Visit note: 7-inch deadcat FPV drone frame kit

The customer supplies small drone builders. They add their own motors, boards, camera and battery, and sell a long-range camera quadcopter. The customer wants the bare frame as a kit of parts and screws, 2,000 a year. Electronics, propellers and the customer's optional printed guards and mounts are outside the kit.

**Flying**
- Propellers are 178 mm across, with at least 15 mm between neighbouring discs.
- No propeller may enter the nose camera's picture over a width of 80 degrees.
- Each motor pulls up to 20 N. At full thrust no motor may rise more than 3 mm relative to the body.
- The battery weighs 500 g. Take-off mass is about 1.2 kg, so a full-power climb reaches 7 g and the pack bears on the frame with 35 N.

**What the builders fit**
- Motors: M3 screws on a 16 or 19 mm circle. The shaft clip stands 3 mm out of the mounting face and is 7 mm across.
- Flight boards: M3 on a 30.5 or 20 mm square, up to 16 mm high from their seats.
- Video transmitter: M2 on a 20 or 25.5 mm square, or M3 on 30.5 mm.
- Camera: 19 or 20 mm wide, two M2 screws in each side, 6 mm apart. It must tilt from level to 35 degrees up and hold there.

**Size and mass**
- With the propellers off, the frame goes into a case compartment 250 x 340 mm and 45 mm high.
- The bare frame weighs at most 220 g.

**Use and repair**
- It flies outdoors in dust and wet grass and shakes all the time. Hard landings and knocks on the arms are routine.
- A broken arm must be changed in the field with the boards left in place.
- The boards' bolts must be retightened without taking the arms out.
- One size of hex key must fit every screw in the frame.

## Design

**Where the rotors go**

The picture and the case decide the layout. I first try a plain X. At the smallest spacing allowed, 178 + 15 = 193 mm square, each disc comes within 96.5 - 89 = 7.5 mm of the centre line, where the body and battery have to be. Opened to 228 mm square, it fills the case's 250 mm with motor mounts of 11 mm radius. A camera 67 mm ahead of the middle would then see only about 43 degrees between the discs.

So I push the front motors out sideways and sweep the rear arms back. The front motors sit at x 70.5, y ±140.1, and the rear ones at x -126.1, y ±137.4, measured from the middle of the arm bolts. The closest pair is front to rear on one side, 196.6 mm apart, which leaves 18.6 mm between discs. From the camera's tilt axis at x 67 the clear picture is 98 degrees wide.

**Arms that can be changed**

A single plate with four arms has the fewest joints, but one broken arm then scraps the plate and the boards have to come off. I use four separate arms, held between a lower plate and a clamp plate by two M3 bolts each. With both bolts out, an arm slides outward and the boards stay where they are.

The rear arm is the worst case, with its motor 158.5 mm from the outer bolt. In carbon-epoxy sheet of 60 GPa, 5.5 mm thick and 12.5 mm wide near the root, the tip rises 20 × 158.5³ / (3 × 60,000 × 173) = about 2.6 mm. Sheet of 5 mm would give 3.4 mm and miss the limit. The front arm, at 126.5 mm, rises 1.3 mm. Under thrust, strength is no issue: across the outer bolt hole 12.5 mm of width is left, so the stress is 3,170 / (12.5 × 5.5² / 6) = 50 MPa, or about 150 at the hole's edge, against 600 MPa or more for the sheet. Aluminium would be as stiff, but at 2.8 against 1.55 g/cm³ it would add about 65 g to arms that I estimate at 80 g, and break the mass limit.

The outer bolt goes through both plates into a press nut on the deck. Thrust loads it with 20 × (158.5 + 17) / 17 = 206 N. Tightened to 1.2 N m, it clamps with about 1.2 / (0.2 × 0.003) = 2,000 N.

The inner bolt, 17 mm further in, can't have its nut on the deck. At the front its axis is only 1.9 mm from the centre of a hole of the 20 mm board square. I sink that nut into the arm's root, 0.3 mm under the arm's face, and the clamp plate passes over it.

**Knocks from the side**

A sideways knock on a rear motor reaches the inner bolt 158.5 / 17 = 9 times as large, and the bolts have 0.1 mm of play all round. A cross-shaped key of the arms' own sheet therefore sits between the four root ends. It has 0.05 mm of play, so the roots meet it before the bolts take the blow.

On each side a 2 mm carbon brace, 7.5 mm wide, also ties a lug on the rear arm to the front motor pad. It shares the front motor's two rear screws, which must be M3x10 where the other two are M3x8. In pull the strip itself holds 7.5 × 2 × 600 = 9,000 N. As a strut with ends free to turn it buckles at π² × 60,000 × 5 / 145² = about 140 N. Whether a knock pushes harder is still to be worked out. If it does, the brace needs 3 mm sheet, which buckles at about 475 N, and longer motor screws.

**Body and boards**

The two plates overlap only at the arm roots. The lower plate runs forward under the camera, and the clamp plate runs back as the deck for the boards. This gives the nose 28 mm of height and the deck 20 mm.

The boards sit on nuts 2.4 mm high, so 20 mm posts leave 17.6 mm above the seats. Posts of 18 mm would leave 15.6, too little for the 16 mm stack. Posts of 25 mm would bring the frame within 0.4 mm of the case's height.

Four countersunk bolts rise through the deck, each locked by its nut. Their heads must not touch the arms below, or the plate would clamp on the heads. A 6.6 mm countersink leaves the largest DIN 7991 head 0.1 mm inside the plate. Holes through the lower plate and the arms let a 2 mm key reach the bolts of the 30.5 mm square.

The bolts of the 20 mm square lie over the inner arm bolts, where no key can pass. For 20 mm boards the builder therefore roughens their heads and bonds them into the countersinks with epoxy before the clamp plate goes on. The nuts can then be retightened from above with nothing held below.

The battery is strapped to the 2 mm top plate, on a rubber pad. Between the posts at x 32 and -30 the 35 N load gives 35 × 62 / 4 = 543 N mm. At least 20 mm of sheet is left across the middle, so the stress is about 41 MPa.

**Camera**

The nose sides need tapped holes in their ends, and threads cut into the edge of carbon sheet would split the plies. I mill them from 7075 aluminium. A soft TPU insert in each side holds the camera by friction, through curved slots for its M2 screws. The insert faces are 20 mm apart, so a 19 mm camera has 0.5 mm a side to draw up.

The tilt axis lies in the middle of the nose's 28 mm, with 14 mm above and below it. At 35 degrees a body 19 mm square in side view needs 9.5 × (cos 35° + sin 35°) = 13.2 mm above its middle. An axis 1 mm higher would leave 13.0 under the top plate's prongs and stop such a body at about 30 degrees.

The insert's window comes close to the rear foot screw. It cuts into one side of the screw's hole from 5.4 mm up, but the screw's full thread ends at 5.15 mm. The nose frame's rear edge starts at x 59 on the lower plate, which leaves 0.4 mm between the insert's seat and the edge's chamfer. From x 60 nothing would be left.

**Making and building it**

At 2,000 kits a year I rout all flat carbon parts from cured sheet with diamond-coated tools. Moulded arms would need tooling for each shape and gain nothing on flat parts. The clamp plate is countersunk afterwards. The pad is die-cut and the inserts are injection moulded. Posts, screws, washers and press nuts are bought. Every screw is M3 with a 2 mm socket.

The arms go on the lower plate first, on slack inner bolts, and the key drops between them. The deck follows, already carrying its bolts, nuts and posts. Then come the outer bolts, and all eight are tightened evenly. Braces, nose, top plate and pad finish it. Screws get medium threadlocker; the stack nuts stay dry.

Motor wires run along the arms under tape, and the camera lead runs back past the boards. Small slots take cable ties. Carbon conducts, so edges near wires have to be eased.

**Check against the brief**

- Disc spacing: met, 18.6 mm against 15.
- Picture: met, 98 degrees against 80. A much wider lens will see the front propellers at its edges.
- Motor rise: not shown yet. By calculation the arm gives 2.6 mm beyond its outer bolt, and its root between the bolts adds 20 × 158.5² × 17 / (3 × 60,000 × 173) = about 0.3 mm. The give of the hub comes on top, with 0.1 left of the 3 mm, so it must be worked out before release and tested. If it is more, the arms need 6 mm sheet.
- Battery load: met by calculation, 41 MPa, or about 120 at a window's edge, against 600.
- Motor fit: met. The slots take both circles, and the clip's pocket is 7.5 mm across and 3.5 mm deep.
- Board and transmitter patterns: met. Board height: met, 17.6 mm of room, if the battery strap under the top plate is at most 1.6 mm thick. The bolts end 15.2 mm above the seats, so the boards' top nuts must sit below that.
- Camera tilt: met for bodies up to 19 mm square in side view. The slots reach 40 degrees, and at 35 degrees such a body needs 13.2 of the 14 mm above its middle. The hold is to be tested.
- Case: met for the bare frame, 225 x 314 x 39.7 mm, slightly over the 222 x 309 I specify, which must be corrected. With the motors on, it fits if they stand at most 32.8 mm above the arms. Their height and the strap's thickness are still to be asked of the customer.
- Mass: to be tested. I specify 178 g, but my estimate from the volumes is about 200 g, so that figure will probably be missed and has to be raised. Both are under 220.
- Arm change: met. A rear arm also needs its two brace screws out, and a front arm gives up its motor screws anyway.
- Retightening the boards' bolts: met on the 30.5 mm square, and by calculation on the 20 mm one, where the bonded heads hold the bolts. A nut tightened to 0.5 N m loads the 27 mm² of its bolt's bond, at a mean radius of 2.35 mm, with at most 500 / (27 × 2.35) = 7.9 MPa. Epoxy on roughened steel holds about 15 MPa. Whether the bond stands the tightening torque is to be tested, and a damaged bolt will be harder to replace.
- One hex key: met, 2 mm. The stack nuts need a spanner.
- Shaking, hard landings, dust and wet: to be tested. If the dry stack nuts work loose, they need threadlocker too. If the blackened screws rust against wet carbon, they must be stainless, of class 80, as the arm bolts' 1.2 N m is too much for class 70.

Spare stack bolts must be DIN 7991. An ISO 10642 head can be 1.86 mm high where there is room for 1.8, and would touch the arm.

design.py (build123d, millimetres) builds the pieces and their assembly, and ends with product, the parts list, where each made piece names the folder of its shop programs. Its other words: bodies: what moves as one, the first standing still; joins: how the copies of a body hold; joints: a tree, each at 0 in the pose drawn; order: each copy with the way it comes from, and how far; show: about six seconds of the product at work; comes_out: pulls right out; part_of: the larger machine; carries: the load of its use; yearly: how many are made in a year; spec: the ratings, loads, sizes and flows of such a product.

FILE: design.py
"""Bare frame of a 7-inch deadcat FPV quadcopter: x forward, y to the left, origin midway between the arms' outer bolts."""

import math

from build123d import *


# Outlines are lists of corners (x, y, radius). A symmetric one gives its left half only.

# ---- Sheet and heights
# Arms, plates, braces and key are routed from cured carbon sheet of 60 GPa and 600 MPa or more, the main fibres along each arm and brace.
LAMINATE = "carbon fibre epoxy laminate T700, 3K twill"
ARM_T = 5.5
PLATE_T = 2.5
TOP_T = 2.0
BRACE_T = 2.0
PAD_T = 3.0
SHORT_POST = 20.0
LONG_POST = SHORT_POST + PLATE_T + ARM_T

# ---- Screws and holes
M3 = 3.0
M3_PITCH = 0.5
M3_CORE = M3 - M3_PITCH
M3_HOLE = 3.2
M2_HOLE = 2.2
DRILL_POINT = 118
BUTTON_D, BUTTON_H, BUTTON_KEY = 5.7, 1.65, 2.0  # ISO 7380 M3
SUNK_D, SUNK_H, SUNK_KEY = 6.0, 1.7, 2.0  # DIN 7991 M3
NUT_AF, NUT_H = 5.5, 2.4  # ISO 4032 M3
SUNK_HOLE, COUNTERSINK_D = 3.4, 6.6  # DIN 74 form B, medium, for DIN 7991 M3: sinks the whole head clear of the arm
OUTER_BOLT_L, INNER_BOLT_L = 14, 10  # each ends 0.5 under the top of its nut or arm, clear of boards and clamp plate
BODY_SCREW_L, NOSE_SCREW_L, BRACE_SCREW_L = 8, 6, 10
STACK_BOLT_L = 20
PRESS_NUT_D, PRESS_NUT_H = 6.3, 1.5
KNURL_CREST_D, KNURL_L = 4.7, 1.8
KNURL_D = 4.45  # the knurl is drawn plain at its mean diameter, though its crests cut into the laminate
PRESS_HOLE = 4.4
NUT_SEAT_D, NUT_SEAT_DEPTH = 6.5, 1.8  # sinks the root's nut 0.3 under the arm's face, on a floor of 3.7
WASHER_D, WASHER_TOP_D, WASHER_H, WASHER_RIM = 9.0, 6.5, 2.5, 0.6

# ---- Levels: the frame stands on the heads of its arm bolts
Z_LOWER = BUTTON_H + WASHER_H
Z_ARM = Z_LOWER + PLATE_T
Z_CLAMP = Z_ARM + ARM_T
Z_DECK = Z_CLAMP + PLATE_T
Z_TOP = Z_DECK + SHORT_POST
Z_PAD = Z_TOP + TOP_T
Z_BRACE = Z_ARM - BRACE_T

# ---- Arms: each lies along its own x, from its outer bolt to its motor
FRONT_BOLT, FRONT_ANGLE, FRONT_REACH = (19, 24.5), 66, 126.5
REAR_BOLT, REAR_ANGLE, REAR_REACH = (-19, 20.5), 132.5, 158.5
BOLT_PITCH = 17  # outer to inner bolt
ROOT_R, ROOT_TAPER = 6.5, 8.5  # the root ends in a round about its inner bolt, and widens from there at this angle
ROOT_WIDEST, ROOT_BLEND = -4, 8
SHAFT_START, SHAFT_ROOT_W, SHAFT_BLEND = 10, 12.5, 60
SHAFT_END, SHAFT_TIP_W, NECK_BLEND = 17.5, 10, 24
MOTOR_PAD = [(-6.5, 12.5, 4), (0.5, 10, 9), (8, 11, 5), (18, 3, 4.5)]  # from the motor's centre
MOTOR_CIRCLES = (16, 19)  # M3 bolt circles of 22xx to 28xx outrunners
MOTOR_RELIEF_D, MOTOR_RELIEF_DEPTH = 7.5, 3.5  # a blind pocket for the shaft's clip, which makes the rear arms handed
TIP_HOLE_D, TIP_HOLE_AT = 5.5, 12
LUG_AT, LUG_OUT, LUG_PITCH = 70.5, 8, 12
LUG = [(12, 5.5, 6), (8, 12.5, 3.5)]  # from the lug's middle, and out from the arm's axis
LUG_DIP = (11, 14)
KEY_NOSE, KEY_TAIL, KEY_W = 16.5, -11.5, 21
KEY_PLAY, KEY_CORNER = 0.05, 0.8  # half the bolts' play, so a knock reaches the key first

# ---- Brace: along its own x, from the middle of the lug to the front motor
BRACE_HEAD = [(10, -1.5, 8), (6, -9, 3.5), (-1, -12, 4.5), (-7.5, 8.5, 4.5), (0.5, 11.5, 3.5), (6.5, 6, 10)]  # leaves 2.3 round each press nut
BRACE_FLARE = (-14, 7, 30)  # from the motor's centre
BRACE_TOE = [(1.5, 15, 4), (6, 9.5, 3.5), (3, 4, 1.5), (-4, 4, 4), (-4, -3, 1.5), (-11, -4, 4), (-15, -0.5, 3)]  # under the motor pad

# ---- Posts and board patterns
POST_AF, POST_CHAMFER = 5.0, 0.3
POST_THREAD, POST_DRILL = 7.5, 9.0
TAIL_POST, MID_POST, FRONT_POST = (-77, 16), (-30, 14.5), (32, 12)
STACK_X = 0.5
STACK_SQUARE, SMALL_STACK_SQUARE = 30.5, 20  # flight stack, M3
VIDEO_X = -52.5
VIDEO_SQUARES = [(20, M2_HOLE), (25.5, M2_HOLE), (30.5, M3_HOLE)]  # video transmitter, M2 and M3
TIE_SLOT_L, TIE_SLOT_W = 3.5, 2.0

# ---- Lower plate
LOWER_NOSE = [(85, 0, 40), (82.5, 17.5, 3), (64.5, 17.5, 30), (54, 16, 40), (37, 17.5, 25)]
LOWER_HUB = [(25, 28, 8), (18, 32, 6), (11.5, 28, 8), (1.5, 16.5, 4), (-18.5, 29.5, 8), (-27, 28.5, 5), (-27, 19.5, 8), (-14.5, 0, 3)]
LOWER_WINDOWS = [[(70.5, 0, 4), (63.5, 6.5, 2.5), (50.5, 0, 1)], [(29, 0, 2), (22.5, 6, 1.5), (19, 0, 6)]]
LOWER_SIDE_WINDOW = [(57, 10, 1), (41, 10, 2), (35, 4.5, 1), (45.5, 5, 3)]

# ---- Clamp plate
CLAMP_OUTLINE = [
    (17, 0, 10), (26, 23, 7), (23.5, 31, 6), (14.5, 31, 6), (6.5, 22.5, 17), (-8, 22, 20), (-18.5, 28, 6),
    (-32.5, 18, 25), (-66.5, 18, 20), (-72.5, 19.5, 10), (-81, 19.5, 3.5), (-81, 12.5, 2), (-79, 10, 2),
    (-82.5, 8, 1.5), (-82.5, 3, 1.5), (-77.5, 0, 2),
]
CLAMP_WINDOWS = [[(-52.5, 0, 1), (-68.5, 7.5, 1.5), (-71.5, 0, 8)], [(-25, 0, 1), (-29.5, 4.5, 1), (-31.5, 2.5, 2)]]
CLAMP_SIDE_WINDOW = [(-60.5, 11.5, 1), (-50.5, 11.5, 1.5), (-44, 5, 1), (-46, 3, 1)]
CLAMP_TIE_SLOTS = [(8, 21, 40), (-78.5, 5.5, 90)]  # x, y, angle

# ---- Top plate and battery pad
TOP_OUTLINE = [
    (64.5, 7.5, 6), (75.5, 7.5, 3.5), (73.5, 17, 3.5), (57, 17, 60), (39, 16, 80), (22.5, 18, 30), (15, 21, 10),
    (1, 17.5, 35), (-16, 23, 7), (-39, 16, 40), (-67.5, 16, 8), (-73.5, 19.5, 6), (-81, 19.5, 3.5), (-81, 12, 4), (-70.5, 0, 3),
]
CAMERA_WINDOW = [(54, 0, 25), (55, 6.5, 1.5), (50.5, 8, 3), (37.5, 0, 1)]
DECK_WINDOW = [(-17, 0, 1), (-27, 6.5, 2), (-41.5, 0, 1)]
DECK_SIDE_WINDOWS = [
    [(8, 4, 1), (25.5, 4, 1), (20.5, 12.5, 1)],
    [(11, 11.5, 1), (-6, 11, 25), (-16.5, 15.5, 1.5), (-21.5, 11, 1), (-10, 4, 10), (1.5, 4, 4)],
    [(-36.5, 9.5, 1), (-66.5, 9.5, 1), (-60.5, 4.5, 2), (-48.5, 4.5, 3)],
]
TOP_TIE_SLOTS = [(-74, 10.5, 130)]
PAD_OUTLINE = [
    (33.5, 0, 3), (25, 9.5, 10), (22, 18, 5), (15, 20.5, 8), (1, 17, 35), (-15.5, 22.5, 6), (-26.5, 18.5, 1.5), (-26.5, 11, 3),
    (-33, 11, 3), (-35.5, 16, 1.5), (-44, 15.5, 30), (-70.5, 15.5, 5), (-73, 5, 5), (-70, 0, 2),
]

# ---- Nose frames: x as in the product, y up from the lower plate, z outward from the middle of the rails
NOSE_Y = 13.0
NOSE_T, NOSE_JOG = 5.0, 0.8  # the middle band stands out from the rails by the jog
FLANGE_SEAT_DEPTH, FLANGE_SEAT_PLAY = 0.5, 0.2  # for the insert's flange, in the inner face
NOSE_BAND = (4.5, 23.5)
NOSE_FRONT = [(81.5, 0, 0), (82.5, 13, 16), (73.5, LONG_POST, 0)]
NOSE_REAR = [(50.5, LONG_POST, 0), (51, 15.5, 25), (59, 0, 0)]
NOSE_CHAMFER = 1.2
NOSE_TOP_SCREW = 70
NOSE_FOOT_SCREWS = (63.5, 77.5)
NOSE_THREAD, NOSE_DRILL = 6.5, 7.5  # the top hole and the rear foot hole run out into the window

# ---- Camera inserts
CAMERA_WIDTH = 20  # 19 and 20 mm FPV cameras with M2 side screws
CAMERA_X, CAMERA_UP, INSERT_TILT = 67, LONG_POST / 2, 18
WIDE_LOBE, NARROW_LOBE, LOBE_BLEND = (5.5, 5.5), (5.5, 5), 3.5  # centre from the middle, radius
INSERT_GRIP = 0.06  # a side: a thumb seats the undrafted plug with about 30 N, and flange and camera then trap it
INSERT_DRAFT = 0.5
INSERT_LIP, INSERT_PROUD, INSERT_LEAD_IN = 0.8, 0.4, 0.4
INSERT_FLANGE = NOSE_Y - NOSE_T / 2 + FLANGE_SEAT_DEPTH - CAMERA_WIDTH / 2
INSERT_PLUG = NOSE_T + NOSE_JOG - FLANGE_SEAT_DEPTH + INSERT_PROUD
RECESS_D, RECESS_DEPTH = 11, 3.5
SCREW_SLOT_R, SCREW_SLOT_ARC = 3, 44  # the camera tilts from level to 40 degrees up
DIMPLE_D, DIMPLE_DEPTH = 1.5, 1
POCKET_R, POCKET_W, POCKET_ARC, POCKET_DEPTH = 8, 1.5, 34, 3

Z_STACK_HEAD = Z_CLAMP + (COUNTERSINK_D - M3) / 2 - SUNK_H
NUT_RUN = SHORT_POST - NUT_H  # a stack nut runs up to its bolt's tip, under the top plate
SIDES = (1, -1)


def along(start, angle, u, v=0.0):
    """The point u along and v to the left of a line that leaves start at that angle."""
    c, s = math.cos(math.radians(angle)), math.sin(math.radians(angle))
    return (start[0] + u * c - v * s, start[1] + u * s + v * c)


def seen_from(start, angle, point):
    """How far a point lies along, and to the left of, a line that leaves start at that angle."""
    return along((0, 0), -angle, point[0] - start[0], point[1] - start[1])


def pair(*points):
    """Each point, and its twin on the right side."""
    return [(x, side * y) for x, y in points for side in SIDES]


def square(size, x=0.0):
    return pair((x + size / 2, size / 2), (x - size / 2, size / 2))


FRONT_MOTOR = along(FRONT_BOLT, FRONT_ANGLE, FRONT_REACH)
REAR_MOTOR = along(REAR_BOLT, REAR_ANGLE, REAR_REACH)
OUTER_BOLTS = pair(FRONT_BOLT, REAR_BOLT)
INNER_BOLTS = pair(along(FRONT_BOLT, FRONT_ANGLE, -BOLT_PITCH), along(REAR_BOLT, REAR_ANGLE, -BOLT_PITCH))
LUG_HOLES = [(LUG_AT + way * LUG_PITCH / 2, -LUG_OUT) for way in (-1, 1)]
LUG_CENTRE = along(REAR_BOLT, REAR_ANGLE, LUG_AT, -LUG_OUT)
BRACE_SCREWS = pair(*[along(REAR_BOLT, REAR_ANGLE, *hole) for hole in LUG_HOLES])
BRACE_L = math.dist(LUG_CENTRE, FRONT_MOTOR)
BRACE_ANGLE = math.degrees(math.atan2(FRONT_MOTOR[1] - LUG_CENTRE[1], FRONT_MOTOR[0] - LUG_CENTRE[0]))
BRACE_HOLES = [along((0, 0), REAR_ANGLE - BRACE_ANGLE, way * LUG_PITCH / 2) for way in (-1, 1)]
MOTOR_SLOT_R = sum(MOTOR_CIRCLES) / 4
MOTOR_SLOT_RUN = (MOTOR_CIRCLES[1] - MOTOR_CIRCLES[0]) / 2
SHORT_POSTS = pair(MID_POST, TAIL_POST)
LONG_POSTS = pair(FRONT_POST)
NOSE_FEET = pair(*[(x, NOSE_Y) for x in NOSE_FOOT_SCREWS])
NOSE_TOPS = pair((NOSE_TOP_SCREW, NOSE_Y))
STACK_BOLTS = square(STACK_SQUARE, STACK_X)
STACK_HOLES = STACK_BOLTS + square(SMALL_STACK_SQUARE, STACK_X)
FRONT_ACCESS = seen_from(FRONT_BOLT, FRONT_ANGLE, STACK_BOLTS[0])
REAR_ACCESS = seen_from(REAR_BOLT, REAR_ANGLE, STACK_BOLTS[2])


def flipped(corners):
    return [(x, -y, r) for x, y, r in reversed(corners)]


def whole(half):
    """A symmetric outline from its left half."""
    return half + [c for c in flipped(half) if c[1]]


def rounded(corners):
    """A face from corners (x, y, radius)."""
    with BuildSketch() as sketch:
        with BuildLine():
            Polyline([corner[:2] for corner in corners], close=True)
        make_face()
        for x, y, radius in corners:
            if radius:
                fillet(sketch.vertices().sort_by_distance((x, y, 0))[0], radius)
    face = sketch.face()
    return face if face.normal_at().Z > 0 else -face


def cut_windows(middle, sides, thickness):
    """Cuts windows on the centre line, and pairs of windows beside it."""
    for corners in [*map(whole, middle), *sides, *map(flipped, sides)]:
        extrude(rounded(corners), thickness, mode=Mode.SUBTRACT)


def tie_slots(slots):
    with BuildSketch() as sketch:
        with Locations([Location((x, side * y), side * angle) for x, y, angle in slots for side in SIDES]):
            SlotOverall(TIE_SLOT_L, TIE_SLOT_W)
    return sketch.sketch


def motor_slots(centre, first, count):
    """Radial slots, 90 degrees apart, for both of the motor's bolt circles."""
    with BuildSketch() as sketch:
        with Locations(centre):
            with PolarLocations(MOTOR_SLOT_R, count, first, 90 * count):
                SlotCenterToCenter(MOTOR_SLOT_RUN, M3_HOLE)
    return sketch.sketch


def arm(reach, lug_side=0):
    """An arm with its root, tapered shaft and motor pad; a rear arm has the brace's lug on one side."""
    taper = math.radians(ROOT_TAPER)
    apex = -BOLT_PITCH - ROOT_R / math.sin(taper)
    root = [(ROOT_WIDEST, (ROOT_WIDEST - apex) * math.tan(taper), ROOT_BLEND), (SHAFT_START, SHAFT_ROOT_W / 2, SHAFT_BLEND)]
    tip = [(reach - SHAFT_END, SHAFT_TIP_W / 2, NECK_BLEND), *[(reach + x, y, r) for x, y, r in MOTOR_PAD]]
    lug = [*[(LUG_AT - x, y, r) for x, y, r in LUG], (LUG_AT, *LUG_DIP), *[(LUG_AT + x, y, r) for x, y, r in reversed(LUG)]]
    left, right = (root + (lug if side == lug_side else []) + tip for side in SIDES)
    with BuildPart() as part:
        extrude(rounded([(apex, 0, ROOT_R), *left, *flipped(right)]), ARM_T)
        extrude(motor_slots((reach, 0), 45, 4), ARM_T, mode=Mode.SUBTRACT)
        with Locations((reach, 0, ARM_T)):
            Hole(MOTOR_RELIEF_D / 2, MOTOR_RELIEF_DEPTH)
        with Locations((reach + TIP_HOLE_AT, 0)):
            Hole(TIP_HOLE_D / 2)
        with Locations((0, 0), *[(x, lug_side * LUG_OUT) for x, _ in LUG_HOLES if lug_side]):
            Hole(M3_HOLE / 2)
        with Locations((-BOLT_PITCH, 0, ARM_T)):  # stepped hole for the press nut
            CounterBoreHole(PRESS_HOLE / 2, NUT_SEAT_D / 2, NUT_SEAT_DEPTH)
    return part.part


def make_front_arm():
    x, y = FRONT_ACCESS
    with BuildPart() as part:
        add(arm(FRONT_REACH))
        with BuildSketch():  # lets a hex key up to the stack bolt, on either side of the frame
            with Locations((x, 0)):
                SlotCenterToCenter(2 * abs(y), M3_HOLE, rotation=90)
        extrude(amount=ARM_T, mode=Mode.SUBTRACT)
    return part.part


def make_left_rear_arm():
    with BuildPart() as part:
        add(arm(REAR_REACH, lug_side=-1))
        with Locations(REAR_ACCESS):  # lets a hex key up to the stack bolt
            Hole(M3_HOLE / 2)
    return part.part


def make_right_rear_arm():
    with BuildPart() as part:
        mirror(make_left_rear_arm(), Plane.XZ)
    return part.part


def make_key():
    # A cross of the arms' sheet. Its four cups take the roots' end and side thrust, and any three roots keep it in
    with BuildPart() as part:
        with BuildSketch() as cross:
            with Locations(((KEY_NOSE + KEY_TAIL) / 2, 0)):
                Rectangle(KEY_NOSE - KEY_TAIL, KEY_W)
            with Locations(INNER_BOLTS):
                Circle(ROOT_R + KEY_PLAY, mode=Mode.SUBTRACT)
            fillet(cross.vertices(), KEY_CORNER)
        extrude(amount=ARM_T)
    return part.part


def make_brace():
    """Screwed under the rear arm's lug. Its toe is clamped by the front motor's two rear screws: M3x10 there, M3x8 in the other two."""
    with BuildPart() as part:
        extrude(rounded(BRACE_HEAD + [(BRACE_L + x, y, r) for x, y, r in (BRACE_FLARE, *BRACE_TOE)]), BRACE_T)
        extrude(motor_slots((BRACE_L, 0), FRONT_ANGLE - BRACE_ANGLE + 45, 2), BRACE_T, mode=Mode.SUBTRACT)
        with Locations(BRACE_HOLES):  # for two press nuts
            Hole(PRESS_HOLE / 2)
    return part.part


def make_lower_plate():
    with BuildPart() as part:
        extrude(rounded(whole(LOWER_NOSE + LOWER_HUB)), PLATE_T)
        cut_windows(LOWER_WINDOWS, [LOWER_SIDE_WINDOW], PLATE_T)
        with Locations(OUTER_BOLTS + INNER_BOLTS + LONG_POSTS + NOSE_FEET):
            Hole(M3_HOLE / 2)
        with Locations(STACK_BOLTS):  # let a hex key up to the stack bolts
            Hole(M3_HOLE / 2)
    return part.part


def make_clamp_plate():
    with BuildPart() as part:
        extrude(rounded(whole(CLAMP_OUTLINE)), PLATE_T)
        cut_windows(CLAMP_WINDOWS, [CLAMP_SIDE_WINDOW], PLATE_T)
        extrude(tie_slots(CLAMP_TIE_SLOTS), PLATE_T, mode=Mode.SUBTRACT)
        with Locations(OUTER_BOLTS):
            Hole(PRESS_HOLE / 2)
        with Locations(SHORT_POSTS):
            Hole(M3_HOLE / 2)
        for size, diameter in VIDEO_SQUARES:
            with Locations(square(size, VIDEO_X)):
                Hole(diameter / 2)
        with Locations([Location((x, y, 0), (180, 0, 0)) for x, y in STACK_HOLES]):  # countersunk from below
            CounterSinkHole(SUNK_HOLE / 2, COUNTERSINK_D / 2, counter_sink_angle=90)
    return part.part


def make_top_plate():
    with BuildPart() as part:
        extrude(rounded(whole(TOP_OUTLINE)), TOP_T)
        cut_windows([CAMERA_WINDOW, DECK_WINDOW], DECK_SIDE_WINDOWS, TOP_T)
        extrude(tie_slots(TOP_TIE_SLOTS), TOP_T, mode=Mode.SUBTRACT)
        with Locations(SHORT_POSTS + LONG_POSTS + NOSE_TOPS):
            Hole(M3_HOLE / 2)
    return part.part


def make_battery_pad():
    with BuildPart() as part:
        extrude(rounded(whole(PAD_OUTLINE)), PAD_T)
        cut_windows([DECK_WINDOW], DECK_SIDE_WINDOWS, PAD_T)
    return part.part


def tapped_hole(thread, drill):
    """What an M3 tap and its drill take out, from z = 0 downward."""
    point = M3_CORE / 2 / math.tan(math.radians(DRILL_POINT / 2))
    with BuildPart() as hole:
        with BuildSketch(Plane.XZ):
            Polygon((0, 0), (0, -drill - point), (M3_CORE / 2, -drill), (M3_CORE / 2, -thread), (M3 / 2, -thread), (M3 / 2, 0), align=None)
        revolve(axis=Axis.Z)
    return hole.part


def lobes(grow=0.0):
    """The four-lobed outline of the camera insert and of its window."""
    with BuildSketch() as sketch:
        for (centre, radius), first in ((WIDE_LOBE, 0), (NARROW_LOBE, 90)):
            with PolarLocations(-centre, 2, first):
                Circle(radius + grow)
        Circle(WIDE_LOBE[1] + 1)
        fillet(sketch.vertices(), LOBE_BLEND - grow)
    return sketch.sketch


def make_right_nose_frame():
    inner, outer = -NOSE_T / 2, NOSE_T / 2
    low, high = NOSE_BAND
    with BuildPart() as part:
        extrude(Pos(0, 0, inner) * rounded(NOSE_FRONT + NOSE_REAR), NOSE_T + NOSE_JOG)
        chamfer(part.edges().group_by(Axis.Z)[-1], NOSE_CHAMFER)
        chamfer(part.edges().group_by(Axis.Z)[0].filter_by(Axis.X, reverse=True), NOSE_CHAMFER)
        with BuildSketch(Plane.YZ):
            for edge, band, way in ((0, low, 1), (LONG_POST, high, -1)):
                Polygon(*[(edge, outer), (band, outer), (band + way * NOSE_JOG, outer + NOSE_JOG), (edge, outer + NOSE_JOG)][::way], align=None)
        extrude(amount=2 * CAMERA_X, mode=Mode.SUBTRACT)
        window = Location((CAMERA_X, CAMERA_UP, inner), INSERT_TILT)
        extrude(window * lobes(), NOSE_T + NOSE_JOG, mode=Mode.SUBTRACT)
        extrude(window * lobes(INSERT_LIP + FLANGE_SEAT_PLAY), FLANGE_SEAT_DEPTH, mode=Mode.SUBTRACT)
        with Locations(Location((NOSE_TOP_SCREW, LONG_POST, 0), (-90, 0, 0)), *[Location((x, 0, 0), (90, 0, 0)) for x in NOSE_FOOT_SCREWS]):
            add(tapped_hole(NOSE_THREAD, NOSE_DRILL), mode=Mode.SUBTRACT)
    return part.part


def make_left_nose_frame():
    with BuildPart() as part:
        mirror(make_right_nose_frame(), Plane.XY)
    return part.part


def arc_slots(radius, width, arc, first):
    """Two opposite curved slots about the insert's middle."""
    with BuildSketch() as sketch:
        for middle in (first, first + 180):
            with BuildLine(mode=Mode.PRIVATE) as path:
                CenterArc((0, 0), radius, middle - arc / 2, arc)
            SlotArc(path.edge(), width)
    return sketch.sketch


def make_camera_insert():
    """Pushed into its window from inside, up to the flange at z = 0; the camera's M2 screws go through the two slots."""
    floor = INSERT_PLUG - RECESS_DEPTH
    with BuildPart() as part:
        extrude(lobes(INSERT_GRIP), INSERT_PLUG)
        chamfer(part.edges().group_by(Axis.Z)[-1], INSERT_LEAD_IN)
        extrude(lobes(INSERT_LIP), -INSERT_FLANGE)
        with BuildSketch(Plane.XY.offset(INSERT_PLUG)):
            Circle(RECESS_D / 2)
        extrude(amount=-RECESS_DEPTH, taper=2 * INSERT_DRAFT, mode=Mode.SUBTRACT)
        extrude(Pos(0, 0, INSERT_PLUG) * arc_slots(POCKET_R, POCKET_W, POCKET_ARC, 90), -POCKET_DEPTH, taper=INSERT_DRAFT, mode=Mode.SUBTRACT)
        extrude(Pos(0, 0, floor) * arc_slots(SCREW_SLOT_R, M2_HOLE, SCREW_SLOT_ARC, 0), -floor - INSERT_FLANGE, taper=INSERT_DRAFT, mode=Mode.SUBTRACT)
        with Locations((0, 0, floor)):
            Hole(DIMPLE_D / 2, DIMPLE_DEPTH)
    return part.part


# ---- Bought standoffs and fasteners


def hexagon(across_flats, height, end_d):
    """A hexagonal body on z = 0, its corners turned off at both ends down to end_d."""
    corner = across_flats / math.sqrt(3)
    with BuildPart() as part:
        with BuildSketch():
            RegularPolygon(corner, 6)
        extrude(amount=height)
        with BuildSketch(Plane.XZ):
            rise = across_flats - end_d / 2
            for z, way in ((0, 1), (height, -1)):
                Polygon(*[(end_d / 2, z), (across_flats, z), (across_flats, z + way * rise)][::way], align=None)
        revolve(axis=Axis.Z, mode=Mode.SUBTRACT)
    return part.part


def post(length):
    with BuildPart() as part:
        add(hexagon(POST_AF, length, POST_AF - POST_CHAMFER))
        with Locations(Location((0, 0, length)), Location((0, 0, 0), (180, 0, 0))):
            add(tapped_hole(POST_THREAD, POST_DRILL), mode=Mode.SUBTRACT)
    return part.part


def make_short_post():
    return post(SHORT_POST)


def make_long_post():
    return post(LONG_POST)


def make_cone_washer():
    # Spreads an arm bolt's load on the lower plate
    with BuildPart() as part:
        with BuildSketch(Plane.XZ):
            Polygon((M3_HOLE / 2, 0), (WASHER_D / 2, 0), (WASHER_D / 2, WASHER_RIM), (WASHER_TOP_D / 2, WASHER_H), (M3_HOLE / 2, WASHER_H), align=None)
        revolve(axis=Axis.Z)
    return part.part


def shank(length, start=0.0):
    with BuildPart() as part:
        with BuildSketch(Plane.XY.offset(-start)):
            Circle(M3 / 2)
        extrude(amount=start - length)
        chamfer(part.edges().sort_by(Axis.Z)[0], 0.7 * M3_PITCH)
    return part.part


def socket(key, top):
    with BuildSketch(Plane.XY.offset(top)) as sketch:
        RegularPolygon(key / 2, 6, major_radius=False)
    return sketch.sketch


def make_button_screw(length):
    with BuildPart() as part:
        with BuildSketch(Plane.XZ):
            with BuildLine():
                Polyline((1.3, BUTTON_H), (0, BUTTON_H), (0, 0), (BUTTON_D / 2, 0), (BUTTON_D / 2, 0.3))
                RadiusArc((BUTTON_D / 2, 0.3), (1.3, BUTTON_H), -3)
            make_face()
        revolve(axis=Axis.Z)
        add(shank(length))
        extrude(socket(BUTTON_KEY, BUTTON_H), -1.1, mode=Mode.SUBTRACT)
    return part.part


def make_stack_bolt():
    with BuildPart() as part:
        Cylinder(SUNK_D / 2, SUNK_H, align=(Align.CENTER, Align.CENTER, Align.MAX))
        chamfer(part.edges().sort_by(Axis.Z)[0], (SUNK_D - M3) / 2)
        add(shank(STACK_BOLT_L, SUNK_H))
        extrude(socket(SUNK_KEY, 0), -1.1, mode=Mode.SUBTRACT)
    return part.part


def make_stack_nut():
    with BuildPart() as part:
        add(hexagon(NUT_AF, NUT_H, NUT_AF - 0.1))
        Hole(M3 / 2)
    return part.part


def make_press_nut():
    """The flange stands on z = 0, the knurled shank points down."""
    with BuildPart() as part:
        Cylinder(PRESS_NUT_D / 2, PRESS_NUT_H, align=(Align.CENTER, Align.CENTER, Align.MIN))
        Cylinder(KNURL_D / 2, KNURL_L, align=(Align.CENTER, Align.CENTER, Align.MAX))
        chamfer([part.edges().sort_by(Axis.Z)[end] for end in (0, -1)], 0.3)
        Hole(M3 / 2)
    return part.part


def upright(points, z):
    return [Location((x, y, z)) for x, y in points]


def inverted(points, z):
    return [Location((x, y, z), (180, 0, 0)) for x, y in points]


if __name__ == "__main__":
    front_arm, brace, camera_insert = make_front_arm(), make_brace(), make_camera_insert()
    short_post, long_post, cone_washer = make_short_post(), make_long_post(), make_cone_washer()
    outer_bolt, inner_bolt = make_button_screw(OUTER_BOLT_L), make_button_screw(INNER_BOLT_L)
    body_screw, nose_screw, brace_screw = (make_button_screw(length) for length in (BODY_SCREW_L, NOSE_SCREW_L, BRACE_SCREW_L))
    stack_bolt, stack_nut, press_nut = make_stack_bolt(), make_stack_nut(), make_press_nut()

    def root_place(bolt, angle, side):
        return Location((bolt[0], side * bolt[1], Z_ARM), side * angle)

    def insert_place(side):
        return Location((CAMERA_X, side * (CAMERA_WIDTH / 2 + INSERT_FLANGE), Z_ARM + CAMERA_UP), (-side * 90, 0, -side * INSERT_TILT))

    assembly = Compound(children=[
        Location((0, 0, Z_LOWER)) * make_lower_plate(),  # Lower plate-1
        Location((0, 0, Z_ARM)) * make_key(),  # Key-1
        *[root_place(FRONT_BOLT, FRONT_ANGLE, side) * front_arm for side in SIDES],  # Front arm
        root_place(REAR_BOLT, REAR_ANGLE, 1) * make_left_rear_arm(),  # Left rear arm-1
        root_place(REAR_BOLT, REAR_ANGLE, -1) * make_right_rear_arm(),  # Right rear arm-1
        Location((*LUG_CENTRE, Z_BRACE), BRACE_ANGLE) * brace,  # Brace-1
        Location((LUG_CENTRE[0], -LUG_CENTRE[1], Z_ARM), (180, 0, BRACE_ANGLE)) * brace,  # Brace-2
        Location((0, 0, Z_CLAMP)) * make_clamp_plate(),  # Clamp plate-1
        Location((0, 0, Z_TOP)) * make_top_plate(),  # Top plate-1
        Location((0, 0, Z_PAD)) * make_battery_pad(),  # Battery pad-1
        Location((0, NOSE_Y, Z_ARM), (90, 0, 0)) * make_left_nose_frame(),  # Left nose frame-1
        Location((0, -NOSE_Y, Z_ARM), (90, 0, 0)) * make_right_nose_frame(),  # Right nose frame-1
        *[insert_place(side) * camera_insert for side in SIDES],  # Camera insert
        *[place * short_post for place in upright(SHORT_POSTS, Z_DECK)],  # Short post
        *[place * long_post for place in upright(LONG_POSTS, Z_ARM)],  # Long post
        *[place * cone_washer for place in inverted(OUTER_BOLTS + INNER_BOLTS, Z_LOWER)],  # Cone washer
        *[place * outer_bolt for place in inverted(OUTER_BOLTS, BUTTON_H)],  # Outer arm bolt
        *[place * inner_bolt for place in inverted(INNER_BOLTS, BUTTON_H)],  # Inner arm bolt
        *[place * press_nut for place in upright(OUTER_BOLTS, Z_DECK)],  # Press nut
        *[place * press_nut for place in upright(INNER_BOLTS, Z_CLAMP - NUT_SEAT_DEPTH)],  # Press nut
        *[place * press_nut for place in inverted(BRACE_SCREWS, Z_BRACE)],  # Press nut
        *[place * brace_screw for place in upright(BRACE_SCREWS, Z_CLAMP)],  # Brace screw
        *[place * stack_bolt for place in inverted(STACK_BOLTS, Z_STACK_HEAD)],  # Stack bolt
        *[place * stack_nut for place in upright(STACK_BOLTS, Z_DECK)],  # Stack nut
        *[place * body_screw for place in inverted(SHORT_POSTS, Z_CLAMP)],  # Body screw
        *[place * body_screw for place in inverted(LONG_POSTS + NOSE_FEET, Z_LOWER)],  # Body screw
        *[place * body_screw for place in upright(SHORT_POSTS + LONG_POSTS, Z_PAD)],  # Body screw
        *[place * nose_screw for place in upright(NOSE_TOPS, Z_PAD)],  # Nose screw
    ])


def copies(name, first, last):
    return [f"{name}-{n}" for n in range(first, last + 1)]


def thread(start, end, male=False):
    return {"male": male, "d": M3, "pitch": M3_PITCH, "from": list(start), "to": list(end)}


def routed(folder):
    return {"folder": folder, "material": LAMINATE, "finish": "#505459 plastic"}


def nose_frame(folder):
    return {"folder": folder, "material": "aluminium 7075-T6", "finish": f"{NOSE_COLOUR} anodised", "threads": NOSE_THREADS}


def standoff(length, grams):
    return {
        "bought": f"hexagon standoff M3 x {length:g}, female-female, {POST_AF:g} across flats, black anodised aluminium",
        "material": "aluminium 7075-T6", "finish": "black anodised", "grams": grams,
        "threads": [thread((0, 0, 0), (0, 0, POST_THREAD)), thread((0, 0, length), (0, 0, length - POST_THREAD))],
    }


def arm_bolt_steps(bolt, washer):
    """The washer goes on its bolt, and both go in from below."""
    return [{"group": bolt, "steps": [{"put": [bolt]}, {"put": [washer], "from": UP, "travel": 20}]}, {"put": [f"@{bolt}"], "from": DOWN, "travel": 20}]


NOSE_COLOUR = "#3a3d44"  # black dye on a blasted face
NOSE_THREADS = [
    thread((NOSE_TOP_SCREW, LONG_POST, 0), (NOSE_TOP_SCREW, LONG_POST - NOSE_THREAD, 0)),
    *[thread((x, 0, 0), (x, NOSE_THREAD, 0)) for x in NOSE_FOOT_SCREWS],
]
ARMS = ["Front arm-1", "Front arm-2", "Left rear arm-1", "Right rear arm-1"]
NOSE_FRAMES = ["Left nose frame-1", "Right nose frame-1"]
UP, DOWN = [0, 0, 1], [0, 0, -1]
BATTERY_NEWTONS = 5  # a 6S 3300 mAh pack
THRUST_NEWTONS = 20  # a 2809 motor on a 7-inch propeller at full throttle
CLIMB_G = 7  # four such motors under 1.2 kg
NUT_TURN = NUT_RUN / M3_PITCH * 360

product = {
    "name": "7-inch deadcat FPV drone frame kit",
    "yearly": 2000,
    "part_of": "7-inch FPV quadcopter",
    "pieces": {
        "Lower plate": routed("lower_plate"),
        "Clamp plate": routed("clamp_plate"),
        "Top plate": routed("top_plate"),
        "Key": routed("key"),
        "Front arm": routed("front_arm"),
        "Left rear arm": routed("left_rear_arm"),
        "Right rear arm": routed("right_rear_arm"),
        "Brace": routed("brace"),
        "Battery pad": {"folder": "battery_pad", "material": "rubber EPDM", "finish": "#343434 rubber"},
        "Left nose frame": nose_frame("left_nose_frame"),
        "Right nose frame": nose_frame("right_nose_frame"),
        "Camera insert": {"folder": "camera_insert", "material": "TPU", "finish": "#ee2e28 plastic"},
        "Short post": standoff(SHORT_POST, 0.9),
        "Long post": standoff(LONG_POST, 1.4),
        "Cone washer": {
            "bought": f"cone washer M3, {WASHER_D:g} x {WASHER_H:g}, black anodised aluminium",
            "material": "aluminium 6061-T6", "finish": "black anodised", "grams": 0.3,
        },
        "Outer arm bolt": {"bought": f"ISO7380 M3x{OUTER_BOLT_L}", "finish": "blackened steel"},
        "Inner arm bolt": {"bought": f"ISO7380 M3x{INNER_BOLT_L}", "finish": "blackened steel"},
        "Brace screw": {"bought": f"ISO7380 M3x{BRACE_SCREW_L}", "finish": "blackened steel"},
        "Body screw": {"bought": f"ISO7380 M3x{BODY_SCREW_L}", "finish": "blackened steel"},
        "Nose screw": {"bought": f"ISO7380 M3x{NOSE_SCREW_L}", "finish": "blackened steel"},
        "Stack bolt": {
            "bought": f"countersunk hexagon socket screw DIN 7991 M3x{STACK_BOLT_L}, stainless A2",
            "material": "stainless steel 304", "finish": "stainless steel", "grams": 1.2,
            "threads": [thread((0, 0, -SUNK_H), (0, 0, -STACK_BOLT_L), male=True)],
        },
        "Stack nut": {"bought": "ISO4032 M3", "finish": "blackened steel"},
        "Press nut": {
            "bought": f"knurled press nut M3, flange {PRESS_NUT_D} x {PRESS_NUT_H}, knurl {KNURL_CREST_D} x {KNURL_L} for a {PRESS_HOLE} hole in laminate",
            "material": "steel", "finish": "blackened steel", "grams": 0.4,
            "threads": [thread((0, 0, PRESS_NUT_H), (0, 0, -KNURL_L))],
        },
    },
    # This is the bare kit: no motors, camera, boards or leads, and not the optional set of printed guards and mounts.
    # So it has no rotor or tilt axis, no drive and no cable. Only the stack nuts are set by hand: each is run down to lock its bolt
    # to the clamp plate, while a 2 mm key holds the bolt from below, through lower plate and arm. They come off once the top plate is off.
    # The boards go on above them, with the grommets and top nuts that a flight stack is sold with.
    "bodies": {"frame": ["Lower plate-1"], **{f"stack nut {n}": [f"Stack nut-{n}"] for n in range(1, 5)}},
    "joints": [
        {"name": f"stack nut {n}", "type": "screw", "on": "frame", "moves": f"stack nut {n}", "at": [x, y, Z_DECK], "axis": UP, "pitch": M3_PITCH, "range": [0, NUT_TURN], "comes_out": True}
        for n, (x, y) in enumerate(STACK_BOLTS, 1)
    ],
    "joins": [
        *[[nut, "Clamp plate-1", "press"] for nut in copies("Press nut", 1, 4)],
        *[[nut, root, "press"] for nut, root in zip(copies("Press nut", 5, 8), ARMS)],
        *[[nut, strip, "press"] for nut, strip in zip(copies("Press nut", 9, 12), 2 * copies("Brace", 1, 2))],
        *[[insert, frame, "press"] for insert, frame in zip(copies("Camera insert", 1, 2), NOSE_FRAMES)],
        ["Battery pad-1", "Top plate-1", "glue"],  # the pad's own adhesive back
    ],
    # The frame shakes, so its screws go in with medium threadlocker, which is not listed as a join
    # The stack nuts go on dry. The inner arm bolts stay slack until the key is in; then all eight are tightened to 1.2 N m.
    # The stack bolts are drawn on the 30.5 mm square. On the 20 mm one the builder first bonds their heads into the countersinks with epoxy.
    "order": [
        {"put": ["Lower plate-1"]},
        *[
            step
            for n, root in enumerate(ARMS, 1)
            for step in (
                {"group": root, "steps": [{"put": [root]}, {"put": [f"Press nut-{4 + n}"], "from": UP, "travel": 8}]},
                {"put": [f"@{root}"], "from": UP, "travel": 10},
                *arm_bolt_steps(f"Inner arm bolt-{n}", f"Cone washer-{4 + n}"),
            )
        ],
        {"put": ["Key-1"], "from": UP, "travel": 10},
        {"group": "deck", "steps": [
            {"put": ["Clamp plate-1"]},
            {"put": copies("Stack bolt", 1, 4), "from": DOWN, "travel": 25},
            {"put": copies("Stack nut", 1, 4), "from": UP, "travel": 20},
            {"put": copies("Press nut", 1, 4), "from": UP, "travel": 22},
            {"put": copies("Short post", 1, 4), "from": UP, "travel": 22},
            {"put": copies("Body screw", 1, 4), "from": DOWN, "travel": 12},
        ]},
        {"put": ["@deck"], "from": UP, "travel": 15},
        *[step for n in range(1, 5) for step in arm_bolt_steps(f"Outer arm bolt-{n}", f"Cone washer-{n}")],
        *[
            step
            for n in (1, 2)
            for step in (
                {"group": f"brace {n}", "steps": [{"put": [f"Brace-{n}"]}, {"put": [f"Press nut-{8 + n}", f"Press nut-{10 + n}"], "from": DOWN, "travel": 6}]},
                {"put": [f"@brace {n}"], "from": DOWN, "travel": 10},
                {"put": [f"Brace screw-{n}", f"Brace screw-{2 + n}"], "from": UP, "travel": 15},
            )
        ],
        {"put": copies("Long post", 1, 2), "from": UP, "travel": 30},
        {"put": copies("Body screw", 5, 6), "from": DOWN, "travel": 12},
        *[
            step
            for n, (frame, side) in enumerate(zip(NOSE_FRAMES, SIDES), 1)
            for step in (
                {"group": f"nose {n}", "steps": [{"put": [frame]}, {"put": [f"Camera insert-{n}"], "from": [0, -side, 0], "travel": 10}]},
                {"put": [f"@nose {n}"], "from": UP, "travel": 30},
                {"put": [f"Body screw-{6 + n}", f"Body screw-{8 + n}"], "from": DOWN, "travel": 12},
            )
        ],
        {"put": ["Top plate-1"], "from": UP, "travel": 10},
        {"put": copies("Body screw", 11, 16) + copies("Nose screw", 1, 2), "from": UP, "travel": 12},
        {"put": ["Battery pad-1"], "from": UP, "travel": 10},
    ],
    "show": [
        {"move": {f"stack nut {n}": 0.8 * NUT_TURN for n in range(1, 5)}, "seconds": 3},
        {"move": {f"stack nut {n}": 0 for n in range(1, 5)}, "seconds": 3},
    ],
    "carries": [{"on": ["Battery pad-1"], "newtons": BATTERY_NEWTONS}],
    "spec": {
        "grams": 178,
        "size": [222, 309, None],
        "mates": [
            *[["Clamp plate-1", f"holes {size}"] for size in (STACK_SQUARE, SMALL_STACK_SQUARE, VIDEO_SQUARES[1][0])],
            *[[root, f"PCD {circle}"] for root in ARMS for circle in MOTOR_CIRCLES],
        ],
        "loads": [
            *[{"on": root, "newtons": THRUST_NEWTONS, "way": UP, "at": [x, y, Z_CLAMP]} for root, (x, y) in zip(ARMS, pair(FRONT_MOTOR, REAR_MOTOR))],
            {"on": "Top plate-1", "newtons": CLIMB_G * BATTERY_NEWTONS, "way": DOWN, "at": [STACK_X, 0, Z_PAD]},
        ],
    },
}
